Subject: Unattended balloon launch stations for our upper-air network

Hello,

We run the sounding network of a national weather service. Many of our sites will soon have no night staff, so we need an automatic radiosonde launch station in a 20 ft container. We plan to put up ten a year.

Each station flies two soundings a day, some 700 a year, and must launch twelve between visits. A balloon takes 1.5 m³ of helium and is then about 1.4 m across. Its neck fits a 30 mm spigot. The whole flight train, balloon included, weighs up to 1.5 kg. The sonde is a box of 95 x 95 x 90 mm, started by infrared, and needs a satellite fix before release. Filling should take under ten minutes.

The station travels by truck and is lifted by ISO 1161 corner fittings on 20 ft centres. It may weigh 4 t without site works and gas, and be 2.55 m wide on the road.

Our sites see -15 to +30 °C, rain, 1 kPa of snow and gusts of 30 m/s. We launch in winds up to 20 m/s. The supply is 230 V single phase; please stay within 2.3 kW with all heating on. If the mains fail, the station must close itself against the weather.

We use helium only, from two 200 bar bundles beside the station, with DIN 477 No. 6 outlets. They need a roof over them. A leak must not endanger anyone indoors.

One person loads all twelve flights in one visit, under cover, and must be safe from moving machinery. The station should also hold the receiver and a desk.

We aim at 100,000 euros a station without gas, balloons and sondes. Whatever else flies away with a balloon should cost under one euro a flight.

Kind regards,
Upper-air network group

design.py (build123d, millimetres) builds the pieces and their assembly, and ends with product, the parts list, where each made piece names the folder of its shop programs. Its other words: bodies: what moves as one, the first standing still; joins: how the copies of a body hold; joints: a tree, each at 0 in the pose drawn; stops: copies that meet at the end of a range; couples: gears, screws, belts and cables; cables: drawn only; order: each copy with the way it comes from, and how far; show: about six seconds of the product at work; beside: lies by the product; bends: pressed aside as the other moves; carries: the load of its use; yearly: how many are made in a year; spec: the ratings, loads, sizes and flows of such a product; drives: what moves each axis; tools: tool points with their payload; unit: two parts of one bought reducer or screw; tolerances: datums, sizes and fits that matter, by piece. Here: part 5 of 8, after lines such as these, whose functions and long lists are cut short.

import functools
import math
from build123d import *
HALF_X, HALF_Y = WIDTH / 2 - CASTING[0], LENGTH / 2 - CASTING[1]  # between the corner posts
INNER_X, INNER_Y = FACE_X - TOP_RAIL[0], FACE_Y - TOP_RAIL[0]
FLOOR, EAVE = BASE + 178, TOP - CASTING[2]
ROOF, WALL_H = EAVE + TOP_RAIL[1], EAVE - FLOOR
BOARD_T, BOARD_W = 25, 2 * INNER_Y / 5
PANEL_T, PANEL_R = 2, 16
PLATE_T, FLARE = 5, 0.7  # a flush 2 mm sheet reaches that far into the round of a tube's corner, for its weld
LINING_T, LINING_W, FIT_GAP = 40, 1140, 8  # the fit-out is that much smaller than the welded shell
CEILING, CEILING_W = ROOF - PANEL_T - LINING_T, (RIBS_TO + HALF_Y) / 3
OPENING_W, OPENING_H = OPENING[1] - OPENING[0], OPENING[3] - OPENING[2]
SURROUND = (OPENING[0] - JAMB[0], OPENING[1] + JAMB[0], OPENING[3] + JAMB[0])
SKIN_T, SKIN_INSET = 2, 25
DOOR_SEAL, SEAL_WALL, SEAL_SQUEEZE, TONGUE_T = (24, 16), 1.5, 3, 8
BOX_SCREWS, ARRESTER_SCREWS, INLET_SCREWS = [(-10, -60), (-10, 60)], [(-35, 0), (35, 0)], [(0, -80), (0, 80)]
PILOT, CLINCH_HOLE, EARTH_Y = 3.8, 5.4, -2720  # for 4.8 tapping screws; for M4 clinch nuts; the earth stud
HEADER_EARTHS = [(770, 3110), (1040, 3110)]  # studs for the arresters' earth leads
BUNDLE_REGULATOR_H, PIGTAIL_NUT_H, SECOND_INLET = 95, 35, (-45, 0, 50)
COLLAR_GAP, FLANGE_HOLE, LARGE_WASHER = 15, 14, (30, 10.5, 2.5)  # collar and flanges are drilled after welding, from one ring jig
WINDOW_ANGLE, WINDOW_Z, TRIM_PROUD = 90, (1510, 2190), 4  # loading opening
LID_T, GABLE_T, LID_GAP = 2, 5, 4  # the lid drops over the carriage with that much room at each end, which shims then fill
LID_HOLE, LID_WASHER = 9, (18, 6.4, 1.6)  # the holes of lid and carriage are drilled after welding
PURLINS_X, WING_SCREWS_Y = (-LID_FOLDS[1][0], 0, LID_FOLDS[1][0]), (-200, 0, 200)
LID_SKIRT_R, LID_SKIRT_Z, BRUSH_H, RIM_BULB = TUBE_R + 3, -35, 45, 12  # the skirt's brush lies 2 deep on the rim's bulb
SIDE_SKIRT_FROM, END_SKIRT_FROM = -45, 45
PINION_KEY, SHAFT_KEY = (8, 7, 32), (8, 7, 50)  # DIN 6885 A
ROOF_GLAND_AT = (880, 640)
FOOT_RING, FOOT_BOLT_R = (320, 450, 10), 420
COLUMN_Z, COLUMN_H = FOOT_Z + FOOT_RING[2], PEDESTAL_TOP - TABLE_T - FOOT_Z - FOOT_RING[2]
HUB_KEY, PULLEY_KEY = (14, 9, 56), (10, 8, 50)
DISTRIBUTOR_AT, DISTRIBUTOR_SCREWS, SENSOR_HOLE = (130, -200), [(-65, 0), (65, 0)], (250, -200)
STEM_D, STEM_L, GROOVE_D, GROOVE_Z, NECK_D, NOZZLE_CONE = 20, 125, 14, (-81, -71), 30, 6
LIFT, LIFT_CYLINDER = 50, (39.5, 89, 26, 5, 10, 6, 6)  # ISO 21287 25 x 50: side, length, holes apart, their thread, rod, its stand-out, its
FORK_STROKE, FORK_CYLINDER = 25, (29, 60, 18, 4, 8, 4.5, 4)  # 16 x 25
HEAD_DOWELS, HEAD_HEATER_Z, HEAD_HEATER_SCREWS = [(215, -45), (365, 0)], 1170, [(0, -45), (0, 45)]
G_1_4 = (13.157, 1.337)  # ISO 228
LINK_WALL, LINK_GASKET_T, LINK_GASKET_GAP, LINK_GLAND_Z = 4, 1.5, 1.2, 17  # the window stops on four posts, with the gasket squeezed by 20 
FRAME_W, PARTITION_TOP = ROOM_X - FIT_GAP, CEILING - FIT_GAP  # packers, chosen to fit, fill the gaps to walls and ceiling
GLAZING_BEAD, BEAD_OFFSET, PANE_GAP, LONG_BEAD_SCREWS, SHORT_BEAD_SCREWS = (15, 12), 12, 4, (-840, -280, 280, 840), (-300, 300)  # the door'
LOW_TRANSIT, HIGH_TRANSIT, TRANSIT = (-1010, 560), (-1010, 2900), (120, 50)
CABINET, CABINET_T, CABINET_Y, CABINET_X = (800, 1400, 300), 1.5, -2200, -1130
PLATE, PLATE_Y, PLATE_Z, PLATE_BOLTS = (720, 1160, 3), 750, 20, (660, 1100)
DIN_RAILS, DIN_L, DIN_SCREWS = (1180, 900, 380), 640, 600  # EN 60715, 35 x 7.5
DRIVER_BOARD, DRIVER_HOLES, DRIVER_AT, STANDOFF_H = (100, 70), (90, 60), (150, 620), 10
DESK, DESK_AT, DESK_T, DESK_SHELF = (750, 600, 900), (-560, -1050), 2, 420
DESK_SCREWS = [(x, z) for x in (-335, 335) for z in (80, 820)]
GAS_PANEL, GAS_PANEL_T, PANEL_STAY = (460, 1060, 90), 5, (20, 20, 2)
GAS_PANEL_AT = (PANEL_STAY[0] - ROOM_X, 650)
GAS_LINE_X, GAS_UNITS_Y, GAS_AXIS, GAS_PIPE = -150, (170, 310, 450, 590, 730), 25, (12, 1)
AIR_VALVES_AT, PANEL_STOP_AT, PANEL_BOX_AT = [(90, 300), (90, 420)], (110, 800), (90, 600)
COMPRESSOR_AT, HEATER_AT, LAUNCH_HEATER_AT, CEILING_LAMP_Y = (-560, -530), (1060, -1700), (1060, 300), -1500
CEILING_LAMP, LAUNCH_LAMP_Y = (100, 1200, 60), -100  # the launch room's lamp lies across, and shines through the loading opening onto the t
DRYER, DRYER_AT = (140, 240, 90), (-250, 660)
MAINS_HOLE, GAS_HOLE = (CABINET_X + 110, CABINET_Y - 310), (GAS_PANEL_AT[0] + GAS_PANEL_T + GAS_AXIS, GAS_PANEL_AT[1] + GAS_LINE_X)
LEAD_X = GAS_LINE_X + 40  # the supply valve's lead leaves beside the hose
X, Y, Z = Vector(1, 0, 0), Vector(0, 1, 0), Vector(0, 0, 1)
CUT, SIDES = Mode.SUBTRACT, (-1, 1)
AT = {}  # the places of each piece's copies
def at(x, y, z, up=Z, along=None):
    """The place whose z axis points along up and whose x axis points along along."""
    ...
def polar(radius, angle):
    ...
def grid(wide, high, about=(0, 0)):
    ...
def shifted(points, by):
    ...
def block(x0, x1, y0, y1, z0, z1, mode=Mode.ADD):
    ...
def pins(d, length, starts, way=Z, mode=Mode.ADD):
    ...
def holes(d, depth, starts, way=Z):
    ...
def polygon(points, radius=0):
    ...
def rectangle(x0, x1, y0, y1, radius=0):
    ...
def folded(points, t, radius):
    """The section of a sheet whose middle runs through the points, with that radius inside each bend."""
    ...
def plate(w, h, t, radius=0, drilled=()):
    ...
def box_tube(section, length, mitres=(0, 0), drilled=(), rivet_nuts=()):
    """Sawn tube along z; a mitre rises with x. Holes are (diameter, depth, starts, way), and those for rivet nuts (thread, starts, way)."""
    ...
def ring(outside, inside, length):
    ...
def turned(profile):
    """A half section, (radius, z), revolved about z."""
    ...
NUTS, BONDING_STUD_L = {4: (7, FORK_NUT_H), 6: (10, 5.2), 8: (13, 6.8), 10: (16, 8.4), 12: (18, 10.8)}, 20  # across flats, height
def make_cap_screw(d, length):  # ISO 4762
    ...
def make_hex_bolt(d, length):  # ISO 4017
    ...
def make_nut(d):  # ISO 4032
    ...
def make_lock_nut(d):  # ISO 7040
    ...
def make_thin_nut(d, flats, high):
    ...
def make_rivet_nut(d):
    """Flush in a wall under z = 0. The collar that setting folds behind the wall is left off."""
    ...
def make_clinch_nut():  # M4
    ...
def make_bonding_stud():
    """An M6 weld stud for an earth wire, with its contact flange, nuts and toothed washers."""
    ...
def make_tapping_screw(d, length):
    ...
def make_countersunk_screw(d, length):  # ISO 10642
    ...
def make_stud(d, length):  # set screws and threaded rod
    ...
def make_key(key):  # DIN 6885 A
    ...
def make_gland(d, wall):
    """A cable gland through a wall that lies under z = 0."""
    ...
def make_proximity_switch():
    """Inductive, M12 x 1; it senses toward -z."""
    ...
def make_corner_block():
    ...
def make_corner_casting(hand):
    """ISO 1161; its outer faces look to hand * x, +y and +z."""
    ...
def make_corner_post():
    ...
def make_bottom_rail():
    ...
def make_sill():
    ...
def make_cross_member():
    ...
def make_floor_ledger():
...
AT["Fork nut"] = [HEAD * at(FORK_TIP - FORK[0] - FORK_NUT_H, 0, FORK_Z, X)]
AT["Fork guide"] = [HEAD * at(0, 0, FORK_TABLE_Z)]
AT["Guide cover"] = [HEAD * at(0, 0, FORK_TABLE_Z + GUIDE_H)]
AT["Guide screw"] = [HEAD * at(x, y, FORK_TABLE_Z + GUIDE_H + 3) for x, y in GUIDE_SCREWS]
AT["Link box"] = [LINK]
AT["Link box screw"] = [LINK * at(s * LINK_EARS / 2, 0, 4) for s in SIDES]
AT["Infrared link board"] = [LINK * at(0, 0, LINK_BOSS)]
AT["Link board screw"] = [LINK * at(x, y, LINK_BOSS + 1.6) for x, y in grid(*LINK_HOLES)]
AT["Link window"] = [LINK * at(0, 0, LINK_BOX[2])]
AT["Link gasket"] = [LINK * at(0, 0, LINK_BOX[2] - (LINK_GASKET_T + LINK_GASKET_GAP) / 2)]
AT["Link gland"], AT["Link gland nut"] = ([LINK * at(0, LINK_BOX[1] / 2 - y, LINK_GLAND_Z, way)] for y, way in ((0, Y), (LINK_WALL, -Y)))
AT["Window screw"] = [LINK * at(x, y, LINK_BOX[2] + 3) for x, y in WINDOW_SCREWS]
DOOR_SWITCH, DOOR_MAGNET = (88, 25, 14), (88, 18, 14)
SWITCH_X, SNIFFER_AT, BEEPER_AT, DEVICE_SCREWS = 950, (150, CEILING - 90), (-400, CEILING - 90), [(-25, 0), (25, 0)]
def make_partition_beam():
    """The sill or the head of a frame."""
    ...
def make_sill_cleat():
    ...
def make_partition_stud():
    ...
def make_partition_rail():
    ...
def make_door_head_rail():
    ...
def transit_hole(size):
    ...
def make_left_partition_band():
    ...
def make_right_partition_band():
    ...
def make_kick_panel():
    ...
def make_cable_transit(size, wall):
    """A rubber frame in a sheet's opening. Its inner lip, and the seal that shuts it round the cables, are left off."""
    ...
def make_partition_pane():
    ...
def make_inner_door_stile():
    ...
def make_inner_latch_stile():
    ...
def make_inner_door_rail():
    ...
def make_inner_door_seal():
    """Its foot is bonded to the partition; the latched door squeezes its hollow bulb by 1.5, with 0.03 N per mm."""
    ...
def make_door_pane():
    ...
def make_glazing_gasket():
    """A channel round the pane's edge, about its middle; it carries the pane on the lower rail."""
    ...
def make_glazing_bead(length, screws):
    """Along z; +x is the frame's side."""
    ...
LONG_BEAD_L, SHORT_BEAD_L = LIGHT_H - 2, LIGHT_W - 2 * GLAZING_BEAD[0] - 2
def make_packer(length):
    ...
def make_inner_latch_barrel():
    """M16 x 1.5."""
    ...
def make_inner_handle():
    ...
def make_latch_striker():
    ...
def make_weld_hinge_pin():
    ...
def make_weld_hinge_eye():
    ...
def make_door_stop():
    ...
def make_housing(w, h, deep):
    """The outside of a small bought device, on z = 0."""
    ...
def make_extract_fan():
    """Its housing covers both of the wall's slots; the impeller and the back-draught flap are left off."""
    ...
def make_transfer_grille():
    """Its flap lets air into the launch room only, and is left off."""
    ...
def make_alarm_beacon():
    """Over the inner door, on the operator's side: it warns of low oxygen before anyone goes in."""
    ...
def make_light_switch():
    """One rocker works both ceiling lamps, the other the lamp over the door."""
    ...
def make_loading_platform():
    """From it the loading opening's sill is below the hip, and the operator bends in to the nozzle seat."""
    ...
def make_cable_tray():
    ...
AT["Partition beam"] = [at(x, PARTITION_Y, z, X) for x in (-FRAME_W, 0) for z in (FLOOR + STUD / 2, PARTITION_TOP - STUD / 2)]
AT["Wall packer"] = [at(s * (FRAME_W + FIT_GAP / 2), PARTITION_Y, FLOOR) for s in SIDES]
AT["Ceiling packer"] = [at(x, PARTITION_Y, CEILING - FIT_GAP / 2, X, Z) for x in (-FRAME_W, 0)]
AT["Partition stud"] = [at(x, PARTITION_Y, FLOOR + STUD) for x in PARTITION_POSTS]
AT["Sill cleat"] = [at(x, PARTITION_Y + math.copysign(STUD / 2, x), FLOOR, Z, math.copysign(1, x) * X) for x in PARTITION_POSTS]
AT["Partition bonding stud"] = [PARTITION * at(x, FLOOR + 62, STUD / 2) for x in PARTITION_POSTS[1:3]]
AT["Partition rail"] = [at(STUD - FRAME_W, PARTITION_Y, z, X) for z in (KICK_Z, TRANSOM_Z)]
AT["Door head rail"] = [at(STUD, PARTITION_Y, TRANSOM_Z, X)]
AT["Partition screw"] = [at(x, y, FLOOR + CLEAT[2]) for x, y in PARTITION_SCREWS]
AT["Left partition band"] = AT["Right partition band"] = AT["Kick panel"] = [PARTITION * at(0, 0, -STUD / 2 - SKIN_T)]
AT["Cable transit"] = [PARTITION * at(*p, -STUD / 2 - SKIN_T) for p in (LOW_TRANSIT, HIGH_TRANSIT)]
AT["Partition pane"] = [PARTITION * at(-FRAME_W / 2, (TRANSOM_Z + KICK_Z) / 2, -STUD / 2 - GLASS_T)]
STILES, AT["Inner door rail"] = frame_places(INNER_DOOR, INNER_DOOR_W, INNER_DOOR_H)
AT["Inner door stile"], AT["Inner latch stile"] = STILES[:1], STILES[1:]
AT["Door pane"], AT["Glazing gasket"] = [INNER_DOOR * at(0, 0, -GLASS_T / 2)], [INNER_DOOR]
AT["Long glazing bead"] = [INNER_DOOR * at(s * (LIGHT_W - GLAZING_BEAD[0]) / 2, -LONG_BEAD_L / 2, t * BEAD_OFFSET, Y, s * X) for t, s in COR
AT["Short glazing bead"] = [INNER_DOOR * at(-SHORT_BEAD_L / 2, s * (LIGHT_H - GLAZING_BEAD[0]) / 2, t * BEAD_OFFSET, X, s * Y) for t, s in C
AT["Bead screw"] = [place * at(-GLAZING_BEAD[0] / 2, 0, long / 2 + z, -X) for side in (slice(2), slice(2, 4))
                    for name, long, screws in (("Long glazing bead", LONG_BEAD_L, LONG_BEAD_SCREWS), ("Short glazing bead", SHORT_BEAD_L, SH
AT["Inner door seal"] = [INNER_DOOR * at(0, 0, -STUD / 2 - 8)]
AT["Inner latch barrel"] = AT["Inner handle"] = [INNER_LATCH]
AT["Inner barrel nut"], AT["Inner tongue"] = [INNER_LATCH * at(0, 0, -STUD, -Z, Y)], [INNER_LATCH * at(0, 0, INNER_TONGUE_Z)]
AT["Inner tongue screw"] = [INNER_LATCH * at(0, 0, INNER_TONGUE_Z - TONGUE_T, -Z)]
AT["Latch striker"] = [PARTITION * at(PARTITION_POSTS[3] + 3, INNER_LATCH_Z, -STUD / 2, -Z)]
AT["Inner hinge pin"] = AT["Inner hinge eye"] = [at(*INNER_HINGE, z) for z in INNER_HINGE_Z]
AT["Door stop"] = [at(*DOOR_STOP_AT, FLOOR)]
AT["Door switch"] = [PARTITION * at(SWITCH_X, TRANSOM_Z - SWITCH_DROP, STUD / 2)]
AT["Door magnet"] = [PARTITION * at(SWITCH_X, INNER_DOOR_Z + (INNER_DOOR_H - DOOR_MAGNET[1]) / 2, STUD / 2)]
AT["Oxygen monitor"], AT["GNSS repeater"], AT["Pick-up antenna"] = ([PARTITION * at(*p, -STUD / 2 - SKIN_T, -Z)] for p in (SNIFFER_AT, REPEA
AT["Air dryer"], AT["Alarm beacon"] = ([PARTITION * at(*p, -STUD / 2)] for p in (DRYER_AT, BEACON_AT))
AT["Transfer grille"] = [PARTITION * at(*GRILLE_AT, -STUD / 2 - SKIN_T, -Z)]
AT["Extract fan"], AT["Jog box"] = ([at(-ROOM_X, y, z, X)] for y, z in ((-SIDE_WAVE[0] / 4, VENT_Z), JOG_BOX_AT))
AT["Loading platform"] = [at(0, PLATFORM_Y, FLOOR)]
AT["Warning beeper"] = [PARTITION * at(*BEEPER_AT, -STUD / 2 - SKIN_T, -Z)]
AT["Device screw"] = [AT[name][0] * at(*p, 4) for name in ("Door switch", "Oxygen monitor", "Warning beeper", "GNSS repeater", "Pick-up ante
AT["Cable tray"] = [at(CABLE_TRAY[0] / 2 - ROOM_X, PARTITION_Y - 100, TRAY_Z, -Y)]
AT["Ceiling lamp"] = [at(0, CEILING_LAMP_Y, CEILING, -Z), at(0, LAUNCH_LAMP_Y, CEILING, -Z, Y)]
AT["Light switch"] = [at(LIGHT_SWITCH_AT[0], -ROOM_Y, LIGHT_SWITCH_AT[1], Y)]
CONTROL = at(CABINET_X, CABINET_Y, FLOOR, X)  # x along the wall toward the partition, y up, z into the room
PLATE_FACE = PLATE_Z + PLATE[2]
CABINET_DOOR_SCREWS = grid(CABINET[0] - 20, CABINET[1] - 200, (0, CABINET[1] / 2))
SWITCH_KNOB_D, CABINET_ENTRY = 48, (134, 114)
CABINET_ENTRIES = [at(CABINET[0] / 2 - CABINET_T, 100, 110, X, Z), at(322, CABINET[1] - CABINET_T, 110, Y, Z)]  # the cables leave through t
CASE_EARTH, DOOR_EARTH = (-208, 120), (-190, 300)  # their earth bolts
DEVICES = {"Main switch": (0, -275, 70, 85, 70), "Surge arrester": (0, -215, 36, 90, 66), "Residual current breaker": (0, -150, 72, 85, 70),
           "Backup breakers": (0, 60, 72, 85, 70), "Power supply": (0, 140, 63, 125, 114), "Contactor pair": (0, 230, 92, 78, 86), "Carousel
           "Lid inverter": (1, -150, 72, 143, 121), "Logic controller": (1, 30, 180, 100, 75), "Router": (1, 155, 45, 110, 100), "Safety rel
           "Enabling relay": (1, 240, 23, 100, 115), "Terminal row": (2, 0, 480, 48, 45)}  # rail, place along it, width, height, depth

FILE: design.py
def make_cabinet():
    w, h, deep = CABINET
    with BuildPart() as case:
        block(-w / 2, w / 2, 0, h, 0, deep - 20)
        block(CABINET_T - w / 2, w / 2 - CABINET_T, CABINET_T, h - CABINET_T, CABINET_T, deep - 20 - CABINET_T, CUT)
        block(20 - w / 2, w / 2 - 20, 20, h - 20, 10, deep, CUT)
        pins(20, PLATE_Z, grid(*PLATE_BOLTS, (0, PLATE_Y)))
        holes(8, 17, [(x, y, PLATE_Z) for x, y in grid(*PLATE_BOLTS, (0, PLATE_Y))], -Z)
        holes(5.5, 2, [(y - CABINET_Y, 0, x - CABINET_X) for x, y in SCREWED_DOWN["Cabinet foot screw"][0]], Y)
        holes(32, 2, [(MAINS_HOLE[1] - CABINET_Y, 0, MAINS_HOLE[0] - CABINET_X)], Y)
        for entry in CABINET_ENTRIES:
            extrude(entry * transit_hole(CABINET_ENTRY), amount=CABINET_T, mode=CUT)
        pins(8, BONDING_STUD_L, [CASE_EARTH])
        pins(12, 8, [(x, y, deep - 28) for x, y in CABINET_DOOR_SCREWS])
        holes(5, 8, [(x, y, deep - 28) for x, y in CABINET_DOOR_SCREWS])
    return case.part


def make_cabinet_door():
    w, h, _ = CABINET
    with BuildPart() as door:
        block(-w / 2, w / 2, 0, h, 0, 20)
        block(20 - w / 2, w / 2 - 20, 20, h - 20, 0, 18.5, CUT)
        pins(8, BONDING_STUD_L, [DOOR_EARTH])
        holes(5.5, 20, CABINET_DOOR_SCREWS)
        holes(SWITCH_KNOB_D + 2, 20, [(DEVICES["Main switch"][1], DIN_RAILS[0])])
        for y in (180, h - 260):
            for k in range(6):
                block(-90, 90, y + 14 * k, y + 14 * k + 6, 0, 20, CUT)  # vents
    return door.part


def make_mounting_plate():
    rails = [(s * DIN_SCREWS / 2, y - PLATE_Y) for y in DIN_RAILS for s in SIDES]
    return plate(*PLATE, 5, [(10, grid(*PLATE_BOLTS)), (CLINCH_HOLE, rails), (3, grid(*DRIVER_HOLES, (DRIVER_AT[0], DRIVER_AT[1] - PLATE_Y)))])


def make_din_rail():
    half = [(12.5, 1), (12.5, 7.5), (17.5, 7.5), (17.5, 6.5), (13.5, 6.5), (13.5, 0)]
    with BuildPart() as rail:
        extrude(Plane.YZ * polygon([*half, *[(-y, z) for y, z in half[::-1]]]), amount=DIN_L / 2, both=True)
        holes(4.5, 1, [(s * DIN_SCREWS / 2, 0) for s in SIDES])
    return rail.part


def make_rail_device(name):
    """It clips behind the rail's edges; the rail's face is z = 0."""
    _, _, w, h, deep = DEVICES[name]
    half = [(17.55, 0), (17.55, -1.05), (17, -1.05), (17, -4), (h / 2, -4), (h / 2, 0.7 * deep), (h / 4, 0.7 * deep), (h / 4, deep)]
    with BuildPart() as device:
        extrude(Plane.YZ * polygon([*half, *[(-y, z) for y, z in half[::-1]]]), amount=w / 2, both=True)
    return device.part


def make_main_switch():
    """Its shaft carries the handle out through the cabinet's front."""
    front = CABINET[2] - PLATE_FACE - 7.5
    with BuildPart() as switch:
        add(make_rail_device("Main switch"))
        pins(10, front, [(0, 0)])
        pins(SWITCH_KNOB_D, 16, [(0, 0, front - 8)])
        block(-6, 6, -21, 21, front, front + 30)
    return switch.part


def make_driver_board():
    return plate(*DRIVER_BOARD, 1.6, 0, [(3.2, grid(*DRIVER_HOLES))])


AT["Control cabinet"] = [CONTROL]
AT["Cabinet grommet"] = [CONTROL * entry for entry in CABINET_ENTRIES]
AT["Cabinet door"] = [CONTROL * at(0, 0, CABINET[2] - 20)]
AT["Cabinet door screw"] = [CONTROL * at(x, y, CABINET[2]) for x, y in CABINET_DOOR_SCREWS]
AT["Mounting plate"] = [CONTROL * at(0, PLATE_Y, PLATE_Z)]
AT["Mounting plate bolt"] = [CONTROL * at(x, y, PLATE_FACE) for x, y in grid(*PLATE_BOLTS, (0, PLATE_Y))]
AT["DIN rail"] = [CONTROL * at(0, y, PLATE_FACE) for y in DIN_RAILS]
AT["DIN rail screw"] = [CONTROL * at(s * DIN_SCREWS / 2, y, PLATE_FACE + 1) for y in DIN_RAILS for s in SIDES]
for name, (row, x, *_) in DEVICES.items():
    AT[name] = [CONTROL * at(x, DIN_RAILS[row], PLATE_FACE + 7.5)]
AT["Valve driver board"] = [CONTROL * at(*DRIVER_AT, PLATE_FACE + STANDOFF_H)]
AT["Board spacer"] = [CONTROL * at(x, y, PLATE_FACE) for x, y in grid(*DRIVER_HOLES, DRIVER_AT)]
AT["Driver board screw"] = [place * at(0, 0, STANDOFF_H + 1.6) for place in AT["Board spacer"]]


# ================================================================ Desk cabinet

DESK_PLACE = at(*DESK_AT, FLOOR)
DESK_H, DESK_HOLE, DESK_HOLE_D, DESK_INLET_Z = DESK[2] - 3, (-250, 230), 86, 110


def make_desk_body():
    x, y = (DESK[0] - DESK_T) / 2, (DESK[1] - DESK_T) / 2
    with BuildPart() as body:
        extrude(folded([(60 - x, -y), (-x, -y), (-x, y), (x, y), (x, -y), (x - 60, -y)], DESK_T, PANEL_R), amount=DESK_H, dir=Z)
        holes(CLINCH_HOLE, DESK_T, [(sx, -DESK[1] / 2, z) for sx, z in DESK_SCREWS], Y)
        holes(DESK_HOLE_D, DESK_T, [(DESK_HOLE[0], DESK[1] / 2, DESK_INLET_Z)], -Y)  # cables
    return body.part


def desk_plate(drilled):
    return plate(DESK[0] - 2 * DESK_T, DESK[1] - 2 * DESK_T, DESK_T, PANEL_R + 1, drilled)


def make_desk_floor():
    return desk_plate([(5.5, [(x - DESK_AT[0], y - DESK_AT[1]) for x, y in SCREWED_DOWN["Desk foot screw"][0]])])


def make_desk_shelf():
    return desk_plate([(DESK_HOLE_D, [DESK_HOLE])])


STOP_SCREWS, DESK_STOP_AT, RESET_AT = [(-20, -27), (20, 27)], (290, -210), (335, -100)


def make_desk_top():
    return plate(DESK[0] + 20, DESK[1] + 20, 3, 25, [(DESK_HOLE_D, [DESK_HOLE]), (CLINCH_HOLE, shifted(STOP_SCREWS, DESK_STOP_AT) + shifted(STOP_SCREWS, RESET_AT))])


def make_desk_front():
    with BuildPart() as front:
        extrude(rectangle(-355, 355, 20, DESK_H - 20, 8), amount=1.5)
        holes(4.5, 1.5, DESK_SCREWS)
        with BuildSketch():
            with Locations((0, 130), (0, DESK_H - 130)):
                with GridLocations(0, 16, 1, 4):
                    SlotOverall(300, 6)
        extrude(amount=1.5, mode=CUT)
    return front.part


def make_monitor():
    with BuildPart() as monitor:
        extrude(rectangle(-110, 110, -80, 80, 20), amount=12)
        block(-30, 30, 10, 35, 0, 250)
        block(-240, 240, -20, 15, 100, 400)
        block(-225, 225, -20, -18, 120, 385, CUT)
    return monitor.part


def make_stop_box():
    with BuildPart() as box:
        extrude(rectangle(-34, 34, -34, 34, 5), amount=54)
        pins(30, 14, [(0, 0, 54)])
        holes(4.5, 54, STOP_SCREWS)
        holes(9, 54, [(x, y, 4) for x, y in STOP_SCREWS])
    return box.part


def make_stop_button():
    return turned([(0, 68), (11, 68), (11, 78), (20, 78), (20, 86), (12, 91), (0, 92)])


def make_heater():
    with BuildPart() as heater:
        block(-45, 45, -400, 400, 60, 480)
        for s in SIDES:
            block(-75, 60, s * 250 - 15, s * 250 + 15, 0, 3)
            block(-20, 20, s * 250 - 15, s * 250 + 15, 0, 60)
        with Locations((0, 0, 480)):
            with GridLocations(20, 0, 3, 1):
                Box(8, 700, 20, mode=CUT)
        holes(5.5, 3, [(-60, s * 250) for s in SIDES])
    return heater.part


def make_compressor():
    with BuildPart() as compressor:
        pins(200, 440, [(-220, 0, 130)], X)  # air receiver
        for s in SIDES:
            block(s * 170 - 20, s * 170 + 20, -135, 135, 0, 3)
            block(s * 170 - 20, s * 170 + 20, -60, 60, 0, 60)
        block(-110, 110, -50, 50, 200, 250)
        pins(120, 240, [(-120, 0, 300)], X)  # motor
        block(-120, -50, -40, 40, 300, 410)
        block(140, 200, -30, 30, 215, 320)  # pressure switch and regulator
        holes(5.5, 3, [(s * 170, -120) for s in SIDES])
    return compressor.part


AT["Desk body"] = AT["Desk floor"] = [DESK_PLACE]
AT["Desk shelf"], AT["Desk top"] = ([DESK_PLACE * at(0, 0, z)] for z in (DESK_SHELF, DESK_H))
AT["Desk front"] = [DESK_PLACE * at(0, -DESK[1] / 2, 0, -Y)]
AT["Desk front screw"] = [AT["Desk front"][0] * at(x, z, 1.5) for x, z in DESK_SCREWS]
AT["Clinch nut"] = [*[place * at(0, 0, -1.5 - DESK_T, -Z) for place in AT["Desk front screw"]], *[DESK_PLACE * at(*p, DESK_H, -Z) for p in shifted(STOP_SCREWS, DESK_STOP_AT)],
                    *[place * at(0, 0, -1 - PLATE[2], -Z) for place in AT["DIN rail screw"]], *[DESK_PLACE * at(*p, DESK_H, -Z) for p in shifted(STOP_SCREWS, RESET_AT)]]
AT["Desk grommet"] = [DESK_PLACE * at(DESK_HOLE[0], DESK[1] / 2 - 3, DESK_INLET_Z, Y), *[DESK_PLACE * at(*DESK_HOLE, z - 3) for z in (DESK_SHELF + DESK_T, DESK[2])]]
AT["Backup supply"] = [DESK_PLACE * at(0, -30, DESK_T)]
AT["Computer"], AT["Receiver"] = ([DESK_PLACE * at(x, -60, DESK_SHELF + DESK_T)] for x in (-150, 170))
AT["Monitor"], AT["Keyboard"] = ([DESK_PLACE * at(0, y, DESK[2])] for y in (130, -150))
AT["Heater"], AT["Launch room heater"], AT["Compressor"] = ([at(*p, FLOOR)] for p in (HEATER_AT, LAUNCH_HEATER_AT, COMPRESSOR_AT))


# ================================================================ Gas and air panel

GAS = at(GAS_PANEL_AT[0] + GAS_PANEL_T, GAS_PANEL_AT[1], FLOOR, X)  # x along the wall, y up, z from the panel's face
UNIT_L, UNIT_EARS, PIPE_IN = 90, 76, 12
UNIT_SCREWS = [(GAS_LINE_X + s * UNIT_EARS / 2, y) for y in GAS_UNITS_Y for s in SIDES]
AIR_VALVE_SCREWS = [(x + s * 8, y - 9) for x, y in AIR_VALVES_AT for s in SIDES]
PANEL_BOX_SCREWS = [(-45, -30), (45, 30)]


def make_gas_panel():
    w, h, foot = GAS_PANEL
    t = GAS_PANEL_T
    with BuildPart() as panel:
        extrude(Plane.YZ * folded([(h, -t / 2), (t / 2, -t / 2), (t / 2, foot - t)], t, t), amount=w / 2, both=True)
        holes(5, t, UNIT_SCREWS + shifted(PANEL_BOX_SCREWS, PANEL_BOX_AT), -Z)
        holes(4, t, [(PANEL_STOP_AT[0] + x, PANEL_STOP_AT[1] + y) for x, y in STOP_SCREWS], -Z)
        holes(3, t, AIR_VALVE_SCREWS, -Z)
        holes(5.5, t, [(y - GAS_PANEL_AT[1], 0, x - GAS_PANEL_AT[0] - t) for x, y in SCREWED_DOWN["Panel foot screw"][0]], Y)
        holes(20, t, [(GAS_LINE_X, 0, GAS_AXIS)], Y)
        holes(10, t, [(LEAD_X, 0, GAS_AXIS)], Y)
    return panel.part


def make_panel_stay():
    """It ties the panel's top to the wall."""
    return box_tube(PANEL_STAY, GAS_PANEL[0])


def make_gas_unit(kind):
    """An in-line unit with 12 mm compression ends along y, on its foot plate."""
    with BuildPart() as unit:
        block(-UNIT_EARS / 2 - 8, UNIT_EARS / 2 + 8, -12, 12, 0, 4)
        block(-20, 20, -26, 26, 0, 45)
        pins(22, UNIT_L, [(0, -UNIT_L / 2, GAS_AXIS)], Y)
        if kind == "ball valve":
            pins(14, 14, [(0, 0, 45)])
            block(-9, 9, -12, 60, 56, 60)
        if kind == "needle valve":
            pins(16, 25, [(0, 0, 45)])
            pins(34, 14, [(0, 0, 70)])
        if kind == "regulator":
            pins(36, 45, [(0, 0, 45)])
            pins(63, 25, [(0, 0, 90)])
        if kind == "solenoid valve":
            pins(36, 42, [(0, 0, 45)])
            block(0, 45, -14, 14, 52, 82)
        if kind == "flow meter":
            block(-25, 25, -35, 35, 45, 120)
        holes(10, UNIT_L, [(0, -UNIT_L / 2, GAS_AXIS)], Y)
        for s in SIDES:
            holes(GAS_PIPE[0], PIPE_IN, [(0, s * UNIT_L / 2, GAS_AXIS)], -s * Y)
        holes(5.5, 4, [(s * UNIT_EARS / 2, 0) for s in SIDES])
    return unit.part


def make_gas_pipe():
    return ring(GAS_PIPE[0], GAS_PIPE[0] - 2 * GAS_PIPE[1], GAS_UNITS_Y[1] - GAS_UNITS_Y[0] - UNIT_L + 2 * PIPE_IN)


def make_air_valve(coils):
    """5/2, G1/8, with its push-in fittings. The socket's has one coil, at +x, and at rest holds the socket down; the fork's has two, and stays as it is when the power goes."""
    with BuildPart() as valve:
        block(-42, 42, -13.5, 13.5, 0, 18)
        for s in SIDES[-coils:]:
            block(s * 42, s * 72, -14, 38, 0, 18)
        pins(13, 14, [(s * 9.5, 13.5, 9) for s in SIDES], Y)
        pins(13, 14, [(0, -13.5, 9)], -Y)
        holes(3.3, 18, [(s * 8, -9) for s in SIDES])
    return valve.part


UNITS = [GAS * at(GAS_LINE_X, y, 0) for y in GAS_UNITS_Y]
AT["Gas panel"] = [GAS]
AT["Panel stay"] = [GAS * at(-GAS_PANEL[0] / 2, GAS_PANEL[1] - PANEL_STAY[1], -GAS_PANEL_T - PANEL_STAY[0] / 2, X)]
AT["Bonding stud"] = [CAROUSEL * at(*polar(FOOT_BOLT_R, 205), COLUMN_Z), GAS * at(-40, 200, 0), DESK_PLACE * at(DESK_HOLE[0] + 28, DESK_HOLE[1] + 30, DESK_T),
                      *[FRONT_WALL * at(*p, 0) for p in HEADER_EARTHS]]
AT["Hose grommet"], AT["Lead grommet"] = ([GAS * at(x, 0, GAS_AXIS, Y)] for x in (GAS_LINE_X, LEAD_X))
AT["Gas ball valve"], AT["Gas regulator"], AT["Needle valve"], AT["Flow meter"], AT["Gas solenoid valve"] = ([place] for place in UNITS)
AT["Gas pipe"] = [place * at(0, UNIT_L / 2 - PIPE_IN, GAS_AXIS, Y) for place in UNITS[:-1]]
AT["Gas unit screw"] = [GAS * at(x, y, 4) for x, y in UNIT_SCREWS]
AT["Air valve"], AT["Fork valve"] = ([GAS * at(*p, 0)] for p in AIR_VALVES_AT)
AT["Air valve screw"] = [GAS * at(x, y, 18) for x, y in AIR_VALVE_SCREWS]
AT["Valve terminal box"] = [GAS * at(*PANEL_BOX_AT, 0)]
AT["Terminal box screw"] = [GAS * at(x, y, 4) for x, y in shifted(PANEL_BOX_SCREWS, PANEL_BOX_AT)]
AT["Emergency stop box"] = AT["Emergency stop button"] = [DESK_PLACE * at(*DESK_STOP_AT, DESK[2]), GAS * at(*PANEL_STOP_AT, 0)]
AT["Reset box"] = [DESK_PLACE * at(*RESET_AT, DESK[2])]  # it has the launch room in view, and can't be reached from there
AT["Stop box screw"] = [place * at(x, y, 4) for place in AT["Emergency stop box"] + AT["Reset box"] for x, y in STOP_SCREWS]


# Equal standard parts are one piece of the parts list, whatever they fasten.
USES = {
    "Long tapping screw": ("Partition screw", "Bead screw", "Cabinet foot screw", "Desk foot screw", "Panel foot screw", "Compressor screw", "Heater screw", "Door stop screw"),
    "Short tapping screw": ("Inlet screw", "Wall stop screw", "Device screw"),
    "Small tapping screw": ("Link board screw", "Window screw"),
    "Screw M4x6": ("Cover screw", "DIN rail screw", "Desk front screw"),
    "Screw M4x10": ("Reader plate screw", "Link box screw", "Stop box screw"),
    "Screw M4x14": ("Release cylinder screw", "Bush screw"),
    "Screw M5x10": ("Lamp screw", "Gas unit screw", "Terminal box screw"),
    "Screw M5x16": ("Wall box screw", "Coupling cylinder screw"),
    "Screw M6x25": ("Strap screw", "Rack screw", "Lid screw"),
    "Set screw M6x8": ("Pinion set screw", "Pulley set screw"),
    "Bolt M8x16": ("Drive bracket bolt", "Mounting plate bolt"),
    "Bolt M8x20": ("Rib bolt", "Head bolt"),
    "Lock nut M8": ("End stop nut", "Lid reducer nut", "Rib nut"),
    "Lock nut M10": ("Pillow block nut", "Pedestal nut"),
    "Large washer": ("Tube washer", "Pedestal washer"),
}
for name, uses in USES.items():
    AT[name] = [place for use in uses for place in AT[use]]


def copy_name(use, k):
    piece, uses = next(((piece, uses) for piece, uses in USES.items() if use in uses), (use, (use,)))
    return f"{piece}-{k + sum(len(AT[other]) for other in uses[:uses.index(use)])}"


def copies(piece, name):
    return [place * piece for place in AT[name]]


if __name__ == "__main__":
    assembly = Compound(children=[
        *copies(make_corner_block(), "Corner block"),  # Corner block
        *copies(make_corner_casting(1), "Right corner casting"),  # Right corner casting
        *copies(make_corner_casting(-1), "Left corner casting"),  # Left corner casting
        *copies(make_corner_post(), "Corner post"),  # Corner post
        *copies(make_bottom_rail(), "Bottom rail"),  # Bottom rail
        *copies(make_hex_bolt(8, 16), "Earth stud"),  # Earth stud
        *copies(make_lock_nut(8), "Earth stud nut"),  # Earth stud nut
        *copies(make_sill(), "Sill"),  # Sill
        *copies(make_cross_member(), "Cross member"),  # Cross member
        *copies(make_floor_ledger(), "Floor ledger"),  # Floor ledger
        *copies(make_top_rail(), "Top rail"),  # Top rail
        *copies(make_door_header(), "Door header"),  # Door header
        *copies(make_end_header(), "End header"),  # End header
        *copies(make_roof_beam(), "Roof beam"),  # Roof beam
        *copies(make_side_panel(), "Side panel"),  # Side panel
        *copies(make_side_end_panel(), "Side end panel"),  # Side end panel
        *copies(make_vent_panel(), "Vent panel"),  # Vent panel
        *copies(make_end_panel(), "End panel"),  # End panel
        *copies(make_left_door_panel(), "Left door panel"),  # Left door panel
        *copies(make_right_door_panel(), "Right door panel"),  # Right door panel
        *copies(make_roof_panel(), "Roof panel"),  # Roof panel
        *copies(make_rib_closer(), "Rib closer"),  # Rib closer
        *copies(make_front_roof_plate(), "Front roof plate"),  # Front roof plate
        *copies(make_tube_roof_plate(), "Tube roof plate"),  # Tube roof plate
        *copies(make_roof_collar(), "Roof collar"),  # Roof collar
        *copies(make_hinge_jamb(), "Hinge jamb"),  # Hinge jamb
        *copies(make_latch_jamb(), "Latch jamb"),  # Latch jamb
        *copies(make_lintel(), "Lintel"),  # Lintel
        *copies(make_threshold(), "Threshold"),  # Threshold
        *copies(make_rebate_bar(OPENING_H), "Upright rebate bar"),  # Upright rebate bar
        *copies(make_rebate_bar(REBATE_L), "Cross rebate bar"),  # Cross rebate bar
        *copies(make_transom_plate(), "Transom plate"),  # Transom plate
        *copies(make_vent_hood(), "Vent hood"),  # Vent hood
        *copies(make_hood_cap(), "Hood cap"),  # Hood cap
        *copies(make_side_sign(), "Side sign"),  # Side sign
        *copies(make_floor_board(0), "Door floor board"),  # Door floor board
        *copies(make_floor_board(1), "Cabinet floor board"),  # Cabinet floor board
        *copies(make_floor_board(2), "Partition floor board"),  # Partition floor board
        *copies(make_floor_board(3), "Pedestal floor board"),  # Pedestal floor board
        *copies(make_floor_board(4), "End floor board"),  # End floor board
        *copies(make_countersunk_screw(6, 40), "Floor screw"),  # Floor screw
        *copies(make_lock_nut(6), "Floor nut"),  # Floor nut
        *copies(make_floor_insulation(INSULATION_L, INSULATION_W), "Floor insulation"),  # Floor insulation
        *copies(make_floor_insulation(INSULATION_L, INSULATION_W, True), "Pierced floor insulation"),  # Pierced floor insulation
        *copies(make_floor_insulation(2 * HALF_X - 14, INSULATION_W - 23), "End floor insulation"),  # End floor insulation
        *copies(make_cut_floor_insulation("Gas floor insulation"), "Gas floor insulation"),  # Gas floor insulation
        *copies(make_cut_floor_insulation("Drain floor insulation"), "Drain floor insulation"),  # Drain floor insulation
        *copies(make_cut_floor_insulation("Pedestal floor insulation"), "Pedestal floor insulation"),  # Pedestal floor insulation
        *copies(make_floor_vent(), "Floor vent"),  # Floor vent
        *copies(make_lining(LINING_W - 2, WALL_H - FIT_GAP), "Side lining"),  # Side lining
        *copies(make_vent_lining(), "Vent lining"),  # Vent lining
        *copies(make_lining(HALF_X - FIT_GAP, WALL_H - FIT_GAP), "End lining"),  # End lining
        *copies(make_lining(HALF_X + SURROUND[0] - FIT_GAP, WALL_H - FIT_GAP), "Left door lining"),  # Left door lining
        *copies(make_lining(HALF_X - SURROUND[1] - FIT_GAP, WALL_H - FIT_GAP), "Right door lining"),  # Right door lining
        *copies(make_lining(CEILING_W - 4, 2 * (INNER_X - FIT_GAP)), "Ceiling lining"),  # Ceiling lining
        *copies(make_corner_lining(-1), "Front corner lining"),  # Front corner lining
        *copies(make_corner_lining(-1, [ROOF_GLAND_AT]), "Gland corner lining"),  # Gland corner lining
        *copies(make_corner_lining(1), "Rear corner lining"),  # Rear corner lining
        *copies(make_door_stile(), "Door stile"),  # Door stile
        *copies(make_door_rail(), "Door rail"),  # Door rail
        *copies(make_hinge_rail(), "Hinge rail"),  # Hinge rail
        *copies(make_outer_skin(), "Outer skin"),  # Outer skin
        *copies(make_inner_skin(), "Inner skin"),  # Inner skin
        *copies(make_door_core(), "Door core"),  # Door core
        *copies(make_barrel_sleeve(), "Barrel sleeve"),  # Barrel sleeve
        *copies(make_bulb_seal(OPENING_W, OPENING_H, *DOOR_SEAL), "Door seal"),  # Door seal
        *copies(make_hinge_leaf(), "Hinge leaf"),  # Hinge leaf
        *copies(make_hinge_strap(), "Hinge strap"),  # Hinge strap
        *copies(make_rivet_nut(6), "Hinge rivet nut"),  # Hinge rivet nut
        *copies(make_cap_screw(6, 20), "Leaf screw"),  # Leaf screw
        *copies(make_cap_screw(6, 25), "Screw M6x25"),  # Screw M6x25
        *copies(make_latch_barrel(), "Latch barrel"),  # Latch barrel
        *copies(make_door_handle(), "Door handle"),  # Door handle
        *copies(make_tongue(100, 15, 8, (20, 40)), "Latch tongue"),  # Latch tongue
        *copies(make_hex_bolt(6, 20), "Tongue screw"),  # Tongue screw
        *copies(make_lock_cylinder(), "Lock cylinder"),  # Lock cylinder
        *copies(make_lock_plug(), "Lock plug"),  # Lock plug
        *copies(make_lock_spindle(), "Lock spindle"),  # Lock spindle
        *copies(make_thin_nut(22, 30, 6), "Barrel nut"),  # Barrel nut
        *copies(make_door_sign(), "Door sign"),  # Door sign
        *copies(make_mast_socket(), "Mast socket"),  # Mast socket
        *copies(make_mast(), "Mast"),  # Mast
        *copies(make_hex_bolt(8, 20), "Mast screw"),  # Mast screw
        *copies(make_nut(8), "Mast screw nut"),  # Mast screw nut
        *copies(make_sensor_arm(), "Sensor arm"),  # Sensor arm
        *copies(make_wind_mast(), "Wind mast"),  # Wind mast

        *copies(make_dome_antenna(), "Dome antenna"),  # Dome antenna
        *copies(make_whip_antenna(), "Whip antenna"),  # Whip antenna
        *copies(make_wind_sensor(), "Wind sensor"),  # Wind sensor
        *copies(make_radiation_shield(), "Radiation shield"),  # Radiation shield
        *copies(make_cap_screw(8, 16), "Shield screw"),  # Shield screw
        *copies(make_stud(6, CLAMP_SCREW_L), "Clamp screw"),  # Clamp screw
        *copies(make_gnss_antenna(), "GNSS antenna"),  # GNSS antenna
        *copies(make_mobile_antenna(), "Mobile antenna"),  # Mobile antenna
        *copies(make_door_lamp(), "Door lamp"),  # Door lamp
        *copies(make_cap_screw(5, 10), "Screw M5x10"),  # Screw M5x10
        *copies(make_grommet(7.4, 10, PLATE_T), "Lamp grommet"),  # Lamp grommet
        *copies(make_wall_box(180, 170, 60, BOX_SCREWS), "Antenna box"),  # Antenna box
        *copies(make_wall_box(110, 110, 55, ARRESTER_SCREWS), "Arrester box"),  # Arrester box
        *copies(make_mains_inlet(), "Mains inlet"),  # Mains inlet
        *copies(make_rivet_nut(5), "Wall box rivet nut"),  # Wall box rivet nut
        *copies(make_cap_screw(5, 16), "Screw M5x16"),  # Screw M5x16
        *copies(make_tapping_screw(4.8, 16), "Short tapping screw"),  # Short tapping screw
        *copies(make_door_stop(), "Wall stop"),  # Wall stop
        *copies(make_step_foot(), "Step foot"),  # Step foot
        *copies(make_step_back_leg(), "Step back leg"),  # Step back leg
        *copies(make_step_front_leg(), "Step front leg"),  # Step front leg
        *copies(make_step_top_bar(), "Step top bar"),  # Step top bar
        *copies(make_step_low_bar(), "Step low bar"),  # Step low bar
        *copies(make_step_bearer(), "Step bearer"),  # Step bearer
        *copies(make_step_stringer(), "Step stringer"),  # Step stringer
        *copies(make_step_brace(), "Step brace"),  # Step brace
        *copies(make_top_tread(), "Top tread"),  # Top tread
        *copies(make_low_tread(), "Low tread"),  # Low tread
        *copies(make_canopy_foot(), "Canopy foot"),  # Canopy foot
        *copies(make_canopy_post(0), "Short canopy post"),  # Short canopy post
        *copies(make_canopy_post(1), "Tall canopy post"),  # Tall canopy post
        *copies(make_canopy_beam(), "Canopy beam"),  # Canopy beam
        *copies(make_canopy_rafter(), "Canopy rafter"),  # Canopy rafter
        *copies(make_canopy_purlin(), "Canopy purlin"),  # Canopy purlin
        *copies(make_canopy_sheet(), "Canopy sheet"),  # Canopy sheet
        *copies(make_roofing_screw(), "Canopy screw"),  # Canopy screw
        *copies(make_anchor(), "Anchor"),  # Anchor
        *copies(make_bundle_frame(), "Bundle frame"),  # Bundle frame
        *copies(make_bundle_cylinders(), "Bundle cylinders"),  # Bundle cylinders
        *copies(make_bundle_regulator(), "Bundle regulator"),  # Bundle regulator
        *copies(union_nut(PIGTAIL_NUT_H), "Pigtail nut"),  # Pigtail nut
        *copies(make_supply_valve(), "Supply valve"),  # Supply valve
        *copies(make_upper_tube_segment(), "Upper tube segment"),  # Upper tube segment
        *copies(make_lower_tube_segment(), "Lower tube segment"),  # Lower tube segment
        *copies(make_window_segment(), "Window segment"),  # Window segment
        *copies(make_tube_flange(), "Tube flange"),  # Tube flange
        *copies(make_hex_bolt(10, 25), "Tube bolt"),  # Tube bolt
        *copies(ring(*LARGE_WASHER), "Large washer"),  # Large washer
        *copies(make_tube_gasket(), "Tube gasket"),  # Tube gasket
        *copies(make_curved_trim(WINDOW_ANGLE), "Long window trim"),  # Long window trim
        *copies(make_short_window_trim(), "Short window trim"),  # Short window trim
        *copies(make_curved_trim(360), "Foot trim"),  # Foot trim
        *copies(make_rim_trim(), "Rim trim"),  # Rim trim
        *copies(make_lid_rail(), "Lid rail"),  # Lid rail
        *copies(make_rail_bracket(), "Rail bracket"),  # Rail bracket
        *copies(make_end_stop(), "End stop"),  # End stop
        *copies(make_hex_bolt(8, 35), "End stop screw"),  # End stop screw
        *copies(make_lock_nut(8), "Lock nut M8"),  # Lock nut M8
        *copies(make_buffer(), "Buffer"),  # Buffer
        *copies(make_switch_stand(), "Switch stand"),  # Switch stand
        *copies(make_proximity_switch(), "Lid limit switch"),  # Lid limit switch
        *copies(make_carriage_side_bar(), "Carriage side bar"),  # Carriage side bar
        *copies(make_carriage_cross_bar(), "Carriage cross bar"),  # Carriage cross bar
        *copies(make_carriage_post(), "Carriage post"),  # Carriage post
        *copies(make_carriage_low_bar(), "Carriage low bar"),  # Carriage low bar
        *copies(make_carriage_brace(), "Carriage brace"),  # Carriage brace
        *copies(make_roller_cheek(), "Roller cheek"),  # Roller cheek
        *copies(make_keeper_cheek(), "Keeper cheek"),  # Keeper cheek
        *copies(make_keeper_pad(), "Keeper pad"),  # Keeper pad
        *copies(make_countersunk_screw(4, 12), "Pad screw"),  # Pad screw
        *copies(make_rack_hanger(), "Rack hanger"),  # Rack hanger
        *copies(make_rack(), "Rack"),  # Rack
        *copies(make_flanged_roller(), "Flanged roller"),  # Flanged roller
        *copies(make_plain_roller(), "Plain roller"),  # Plain roller
        *copies(make_ball_inner_ring(), "Roller inner ring"),  # Roller inner ring
        *copies(make_ball_outer_ring(), "Roller outer ring"),  # Roller outer ring
        *copies(make_bearing_spacer(), "Bearing spacer"),  # Bearing spacer
        *copies(ring(18, 12, 1), "Axle shim"),  # Axle shim
        *copies(make_hex_bolt(12, 70), "Axle bolt"),  # Axle bolt
        *copies(make_lock_nut(12), "Axle nut"),  # Axle nut
        *copies(make_lid_middle_panel(), "Lid middle panel"),  # Lid middle panel
        *copies(make_lid_end_panel(), "Lid end panel"),  # Lid end panel
        *copies(make_lid_gable(), "Lid gable"),  # Lid gable
        *copies(make_lid_purlin(), "Lid purlin"),  # Lid purlin
        *copies(make_lid_skirt(SIDE_SKIRT_FROM), "Lid side skirt"),  # Lid side skirt
        *copies(make_lid_skirt(END_SKIRT_FROM), "Lid end skirt"),  # Lid end skirt
        *copies(make_lid_brush(), "Lid brush"),  # Lid brush
        *copies(make_lid_foam(12, PURLINS_X[2] - 12), "Ridge foam"),  # Ridge foam
        *copies(make_lid_foam(PURLINS_X[2] + 12, LID_SKIRT_R), "Wing foam"),  # Wing foam
        *copies(make_rivet_nut(6), "Lid rivet nut"),  # Lid rivet nut
        *copies(make_cap_screw(6, 18), "Wing screw"),  # Wing screw
        *copies(ring(*LID_WASHER), "Lid washer"),  # Lid washer
        *copies(plate(30, 30, LID_GAP, 3, [(6.6, [(0, 0)])]), "Lid shim"),  # Lid shim
        *copies(make_cross_shaft(), "Cross shaft"),  # Cross shaft
        *copies(make_pinion(), "Pinion"),  # Pinion
        *copies(make_key(PINION_KEY), "Pinion key"),  # Pinion key
        *copies(make_key(SHAFT_KEY), "Shaft key"),  # Shaft key
        *copies(make_stud(6, 8), "Set screw M6x8"),  # Set screw M6x8
        *copies(make_pillow_block(), "Pillow block"),  # Pillow block
        *copies(make_pillow_ring(), "Pillow block ring"),  # Pillow block ring
        *copies(make_stud(5, 5), "Grub screw"),  # Grub screw
        *copies(ring(20, 10.5, 2), "Pillow block washer"),  # Pillow block washer
        *copies(make_hex_bolt(10, 40), "Pillow block bolt"),  # Pillow block bolt
        *copies(make_lock_nut(10), "Lock nut M10"),  # Lock nut M10
        *copies(make_bearing_stand(), "Bearing stand"),  # Bearing stand
        *copies(make_motor_stand(), "Motor stand"),  # Motor stand
        *copies(make_bearing_shim(), "Bearing shim"),  # Bearing shim
        *copies(make_gearbox_shim(), "Gearbox shim"),  # Gearbox shim
        *copies(make_motor(**LID_MOTOR), "Lid motor"),  # Lid motor
        *copies(make_motor_cowl(**LID_MOTOR), "Lid motor cowl"),  # Lid motor cowl
        *copies(make_motor_brake(**LID_MOTOR), "Lid brake"),  # Lid brake
        *copies(make_rotor(**LID_MOTOR), "Lid rotor"),  # Lid rotor
        *copies(make_lid_reducer(), "Lid reducer"),  # Lid reducer
        *copies(make_lid_worm_wheel(), "Lid worm wheel"),  # Lid worm wheel
        *copies(make_hex_bolt(8, 30), "Lid reducer screw"),  # Lid reducer screw
        *copies(make_gland(32, PLATE_T), "Roof gland"),  # Roof gland
        *copies(make_gland(32, BOARD_T + CABINET_T), "Floor gland"),  # Floor gland
        *copies(make_thin_nut(32, 41, 7), "Gland nut"),  # Gland nut
        *copies(make_drip_pan(), "Drip pan"),  # Drip pan
        *copies(make_pan_rim(), "Pan rim"),  # Pan rim
        *copies(make_drain(), "Drain"),  # Drain
        *copies(make_foot_ring(), "Foot ring"),  # Foot ring
        *copies(make_pedestal_shell(), "Pedestal shell"),  # Pedestal shell
        *copies(make_pedestal_cover(), "Pedestal cover"),  # Pedestal cover
        *copies(make_cap_screw(4, 6), "Screw M4x6"),  # Screw M4x6
        *copies(make_pedestal_top(), "Pedestal top"),  # Pedestal top
        *copies(make_hex_bolt(10, 55), "Pedestal bolt"),  # Pedestal bolt
        *copies(make_bearing_housing(), "Bearing housing"),  # Bearing housing
        *copies(make_cap_screw(10, 25), "Housing screw"),  # Housing screw
        *copies(make_spindle(), "Spindle"),  # Spindle
        *copies(make_taper_outer_ring(), "Taper outer ring"),  # Taper outer ring
        *copies(make_taper_inner_ring(), "Taper inner ring"),  # Taper inner ring
        *copies(make_lip_seal(), "Lip seal"),  # Lip seal
        *copies(make_shaft_nut(), "Shaft nut"),  # Shaft nut
        *copies(make_key(HUB_KEY), "Hub key"),  # Hub key
        *copies(make_key(PULLEY_KEY), "Pulley key"),  # Pulley key
        *copies(make_end_washer(), "End washer"),  # End washer
        *copies(make_hex_bolt(12, 25), "End bolt with thread lock"),  # End bolt with thread lock
        *copies(make_large_pulley(), "Large pulley"),  # Large pulley
        *copies(make_small_pulley(), "Small pulley"),  # Small pulley
        *copies(make_timing_belt(), "Timing belt"),  # Timing belt
        *copies(make_encoder_ring(), "Encoder ring"),  # Encoder ring
        *copies(make_stud(4, 6), "Encoder set screw"),  # Encoder set screw
        *copies(make_encoder_reader(), "Encoder reader"),  # Encoder reader
        *copies(make_cap_screw(3, 14), "Reader screw"),  # Reader screw
        *copies(make_reader_plate(), "Reader plate"),  # Reader plate
        *copies(make_cap_screw(4, 10), "Screw M4x10"),  # Screw M4x10
        *copies(make_thin_nut(12, 17, 4), "Sensor nut"),  # Sensor nut
        *copies(make_wall_box(150, 40, 30, DISTRIBUTOR_SCREWS), "Sensor distributor"),  # Sensor distributor
        *copies(make_cap_screw(5, 12), "Distributor screw"),  # Distributor screw
        *copies(make_drive_bracket(), "Drive bracket"),  # Drive bracket
        *copies(ring(16, 8.4, 1.6), "Drive bracket washer"),  # Drive bracket washer
        *copies(make_hex_bolt(8, 16), "Bolt M8x16"),  # Bolt M8x16
        *copies(make_motor(**CAROUSEL_MOTOR), "Carousel motor"),  # Carousel motor
        *copies(make_motor_cowl(**CAROUSEL_MOTOR), "Carousel motor cowl"),  # Carousel motor cowl
        *copies(make_rotor(**CAROUSEL_MOTOR), "Carousel rotor"),  # Carousel rotor
        *copies(make_carousel_worm_wheel(), "Carousel worm wheel"),  # Carousel worm wheel
        *copies(make_carousel_reducer(), "Carousel reducer"),  # Carousel reducer
        *copies(make_cap_screw(6, 16), "Carousel reducer screw"),  # Carousel reducer screw
        *copies(make_hub(), "Hub"),  # Hub
        *copies(make_clamp_ring(), "Clamp ring"),  # Clamp ring
        *copies(make_deck_quadrant(), "Deck quadrant"),  # Deck quadrant
        *copies(make_deck_rib(), "Deck rib"),  # Deck rib
        *copies(make_drum_skirt(), "Drum skirt"),  # Drum skirt
        *copies(make_nozzle_seat(), "Nozzle seat"),  # Nozzle seat
        *copies(make_seat_washer(), "Seat washer"),  # Seat washer
        *copies(make_circlip(), "Seat circlip"),  # Seat circlip
        *copies(make_hex_bolt(10, 30), "Deck bolt with thread lock"),  # Deck bolt with thread lock
        *copies(make_hex_bolt(8, 20), "Bolt M8x20"),  # Bolt M8x20
        *copies(make_tray(), "Tray"),  # Tray
        *copies(make_tray_cover(), "Tray cover"),  # Tray cover
        *copies(make_nozzle(), "Nozzle"),  # Nozzle
        *copies(make_check_valve(), "Check valve"),  # Check valve
        *copies(make_valve_retainer(), "Valve retainer"),  # Valve retainer
        *copies(ring(NECK_D + 7, NECK_D + 4, 8), "Neck collar"),  # Neck collar
        *copies(make_filled_balloon(), "Filled balloon"),  # Filled balloon
        *copies(make_folded_balloon(), "Folded balloon"),  # Folded balloon
        *copies(make_radiosonde(), "Radiosonde"),  # Radiosonde
        *copies(make_head_foot(), "Head foot"),  # Head foot
        *copies(make_head_column(), "Head column"),  # Head column
        *copies(make_head_shelf(), "Head shelf"),  # Head shelf
        *copies(make_fork_table(), "Fork table"),  # Fork table
        *copies(make_cylinder_lug(), "Cylinder lug"),  # Cylinder lug
        *copies(make_dowel(), "Head dowel"),  # Head dowel
        *copies(make_wall_box(40, 110, 30, HEAD_HEATER_SCREWS), "Head heater"),  # Head heater
        *copies(make_cap_screw(5, 8), "Head heater screw"),  # Head heater screw
        *copies(make_air_cylinder(LIFT_CYLINDER), "Coupling cylinder"),  # Coupling cylinder
        *copies(make_piston_rod(LIFT_CYLINDER), "Coupling rod"),  # Coupling rod
        *copies(make_air_cylinder(FORK_CYLINDER), "Release cylinder"),  # Release cylinder
        *copies(make_piston_rod(FORK_CYLINDER), "Release rod"),  # Release rod
        *copies(make_cap_screw(4, 14), "Screw M4x14"),  # Screw M4x14
        *copies(make_cylinder_switch(), "Cylinder switch"),  # Cylinder switch
        *copies(make_push_in_fitting(5, 4, 9, 4), "Air fitting"),  # Air fitting
        *copies(make_gas_socket(), "Gas socket"),  # Gas socket
        *copies(make_stud(6, 16), "Socket stud"),  # Socket stud
        *copies(make_o_ring(), "Socket O-ring"),  # Socket O-ring
        *copies(make_push_in_fitting(G_1_4[0], 8, 18, 12), "Gas fitting"),  # Gas fitting
        *copies(make_guide_bush(), "Guide bush"),  # Guide bush
        *copies(make_release_fork(), "Release fork"),  # Release fork
        *copies(make_hex_bolt(4, 16), "Fork bolt"),  # Fork bolt
        *copies(make_nut(4), "Fork nut"),  # Fork nut
        *copies(make_fork_guide(), "Fork guide"),  # Fork guide
        *copies(make_guide_cover(), "Guide cover"),  # Guide cover
        *copies(make_cap_screw(5, 30), "Guide screw"),  # Guide screw
        *copies(make_link_box(), "Link box"),  # Link box
        *copies(make_link_board(), "Infrared link board"),  # Infrared link board
        *copies(make_tapping_screw(2.9, 9.5), "Small tapping screw"),  # Small tapping screw
        *copies(make_link_window(), "Link window"),  # Link window
        *copies(make_link_gasket(), "Link gasket"),  # Link gasket
        *copies(make_gland(12, LINK_WALL), "Link gland"),  # Link gland
        *copies(make_thin_nut(12, 17, 5), "Link gland nut"),  # Link gland nut
        *copies(make_sill_cleat(), "Sill cleat"),  # Sill cleat
        *copies(make_latch_striker(), "Latch striker"),  # Latch striker
        *copies(make_partition_beam(), "Partition beam"),  # Partition beam
        *copies(make_partition_stud(), "Partition stud"),  # Partition stud
        *copies(make_partition_rail(), "Partition rail"),  # Partition rail
        *copies(make_door_head_rail(), "Door head rail"),  # Door head rail
        *copies(make_tapping_screw(4.8, 25), "Long tapping screw"),  # Long tapping screw
        *copies(make_packer(WALL_H - FIT_GAP), "Wall packer"),  # Wall packer
        *copies(make_packer(FRAME_W), "Ceiling packer"),  # Ceiling packer
        *copies(make_left_partition_band(), "Left partition band"),  # Left partition band
        *copies(make_right_partition_band(), "Right partition band"),  # Right partition band
        *copies(make_kick_panel(), "Kick panel"),  # Kick panel
        *copies(make_cable_transit(TRANSIT, SKIN_T), "Cable transit"),  # Cable transit
        *copies(make_bonding_stud(), "Partition bonding stud"),  # Partition bonding stud
        *copies(make_bonding_stud(), "Bonding stud"),  # Bonding stud
        *copies(make_partition_pane(), "Partition pane"),  # Partition pane
        *copies(make_door_pane(), "Door pane"),  # Door pane
        *copies(make_glazing_gasket(), "Glazing gasket"),  # Glazing gasket
        *copies(make_glazing_bead(LONG_BEAD_L, LONG_BEAD_SCREWS), "Long glazing bead"),  # Long glazing bead
        *copies(make_glazing_bead(SHORT_BEAD_L, SHORT_BEAD_SCREWS), "Short glazing bead"),  # Short glazing bead
        *copies(make_inner_door_stile(), "Inner door stile"),  # Inner door stile
        *copies(make_inner_latch_stile(), "Inner latch stile"),  # Inner latch stile
        *copies(make_inner_door_rail(), "Inner door rail"),  # Inner door rail
        *copies(make_inner_door_seal(), "Inner door seal"),  # Inner door seal
        *copies(make_inner_latch_barrel(), "Inner latch barrel"),  # Inner latch barrel
        *copies(make_inner_handle(), "Inner handle"),  # Inner handle
        *copies(make_thin_nut(16, 19, 2.8), "Inner barrel nut"),  # Inner barrel nut
        *copies(make_tongue(58, 7.5, 7, (12, 22)), "Inner tongue"),  # Inner tongue
        *copies(make_cap_screw(5, 20), "Inner tongue screw"),  # Inner tongue screw
        *copies(make_weld_hinge_pin(), "Inner hinge pin"),  # Inner hinge pin
        *copies(make_weld_hinge_eye(), "Inner hinge eye"),  # Inner hinge eye
        *copies(make_door_stop(), "Door stop"),  # Door stop
        *copies(make_wall_box(*DOOR_SWITCH, DEVICE_SCREWS), "Door switch"),  # Door switch
        *copies(make_housing(*DOOR_MAGNET), "Door magnet"),  # Door magnet
        *copies(make_wall_box(100, 100, 60, DEVICE_SCREWS), "Oxygen monitor"),  # Oxygen monitor
        *copies(make_wall_box(80, 80, 50, DEVICE_SCREWS), "Warning beeper"),  # Warning beeper
        *copies(make_alarm_beacon(), "Alarm beacon"),  # Alarm beacon
        *copies(make_extract_fan(), "Extract fan"),  # Extract fan
        *copies(make_transfer_grille(), "Transfer grille"),  # Transfer grille
        *copies(make_loading_platform(), "Loading platform"),  # Loading platform
        *copies(make_wall_box(110, 110, 40, DEVICE_SCREWS), "GNSS repeater"),  # GNSS repeater
        *copies(make_wall_box(200, 110, 30, DEVICE_SCREWS), "Pick-up antenna"),  # Pick-up antenna
        *copies(make_wall_box(*DRYER, DEVICE_SCREWS), "Air dryer"),  # Air dryer
        *copies(make_cable_tray(), "Cable tray"),  # Cable tray
        *copies(make_housing(*CEILING_LAMP), "Ceiling lamp"),  # Ceiling lamp
        *copies(make_light_switch(), "Light switch"),  # Light switch
        *copies(make_cabinet(), "Control cabinet"),  # Control cabinet
        *copies(make_cable_transit(CABINET_ENTRY, CABINET_T), "Cabinet grommet"),  # Cabinet grommet
        *copies(make_cabinet_door(), "Cabinet door"),  # Cabinet door
        *copies(make_cap_screw(5, 25), "Cabinet door screw"),  # Cabinet door screw
        *copies(make_mounting_plate(), "Mounting plate"),  # Mounting plate
        *copies(make_clinch_nut(), "Clinch nut"),  # Clinch nut
        *copies(make_din_rail(), "DIN rail"),  # DIN rail
        *copies(make_main_switch(), "Main switch"),  # Main switch
        *copies(make_rail_device("Residual current breaker"), "Residual current breaker"),  # Residual current breaker
        *copies(make_rail_device("Circuit breakers"), "Circuit breakers"),  # Circuit breakers
        *copies(make_rail_device("Backup breakers"), "Backup breakers"),  # Backup breakers
        *copies(make_rail_device("Surge arrester"), "Surge arrester"),  # Surge arrester
        *copies(make_rail_device("Power supply"), "Power supply"),  # Power supply
        *copies(make_rail_device("Contactor pair"), "Contactor pair"),  # Contactor pair
        *copies(make_rail_device("Carousel inverter"), "Carousel inverter"),  # Carousel inverter
        *copies(make_rail_device("Lid inverter"), "Lid inverter"),  # Lid inverter
        *copies(make_rail_device("Logic controller"), "Logic controller"),  # Logic controller
        *copies(make_rail_device("Router"), "Router"),  # Router
        *copies(make_rail_device("Safety relay"), "Safety relay"),  # Safety relay
        *copies(make_rail_device("Enabling relay"), "Enabling relay"),  # Enabling relay
        *copies(make_rail_device("Terminal row"), "Terminal row"),  # Terminal row
        *copies(make_driver_board(), "Valve driver board"),  # Valve driver board
        *copies(ring(6, 3.2, STANDOFF_H), "Board spacer"),  # Board spacer
        *copies(make_cap_screw(3, 16), "Driver board screw"),  # Driver board screw
        *copies(make_desk_body(), "Desk body"),  # Desk body
        *copies(make_desk_floor(), "Desk floor"),  # Desk floor
        *copies(make_desk_shelf(), "Desk shelf"),  # Desk shelf
        *copies(make_desk_top(), "Desk top"),  # Desk top
        *copies(make_grommet(80, DESK_HOLE_D, 3), "Desk grommet"),  # Desk grommet
        *copies(make_desk_front(), "Desk front"),  # Desk front
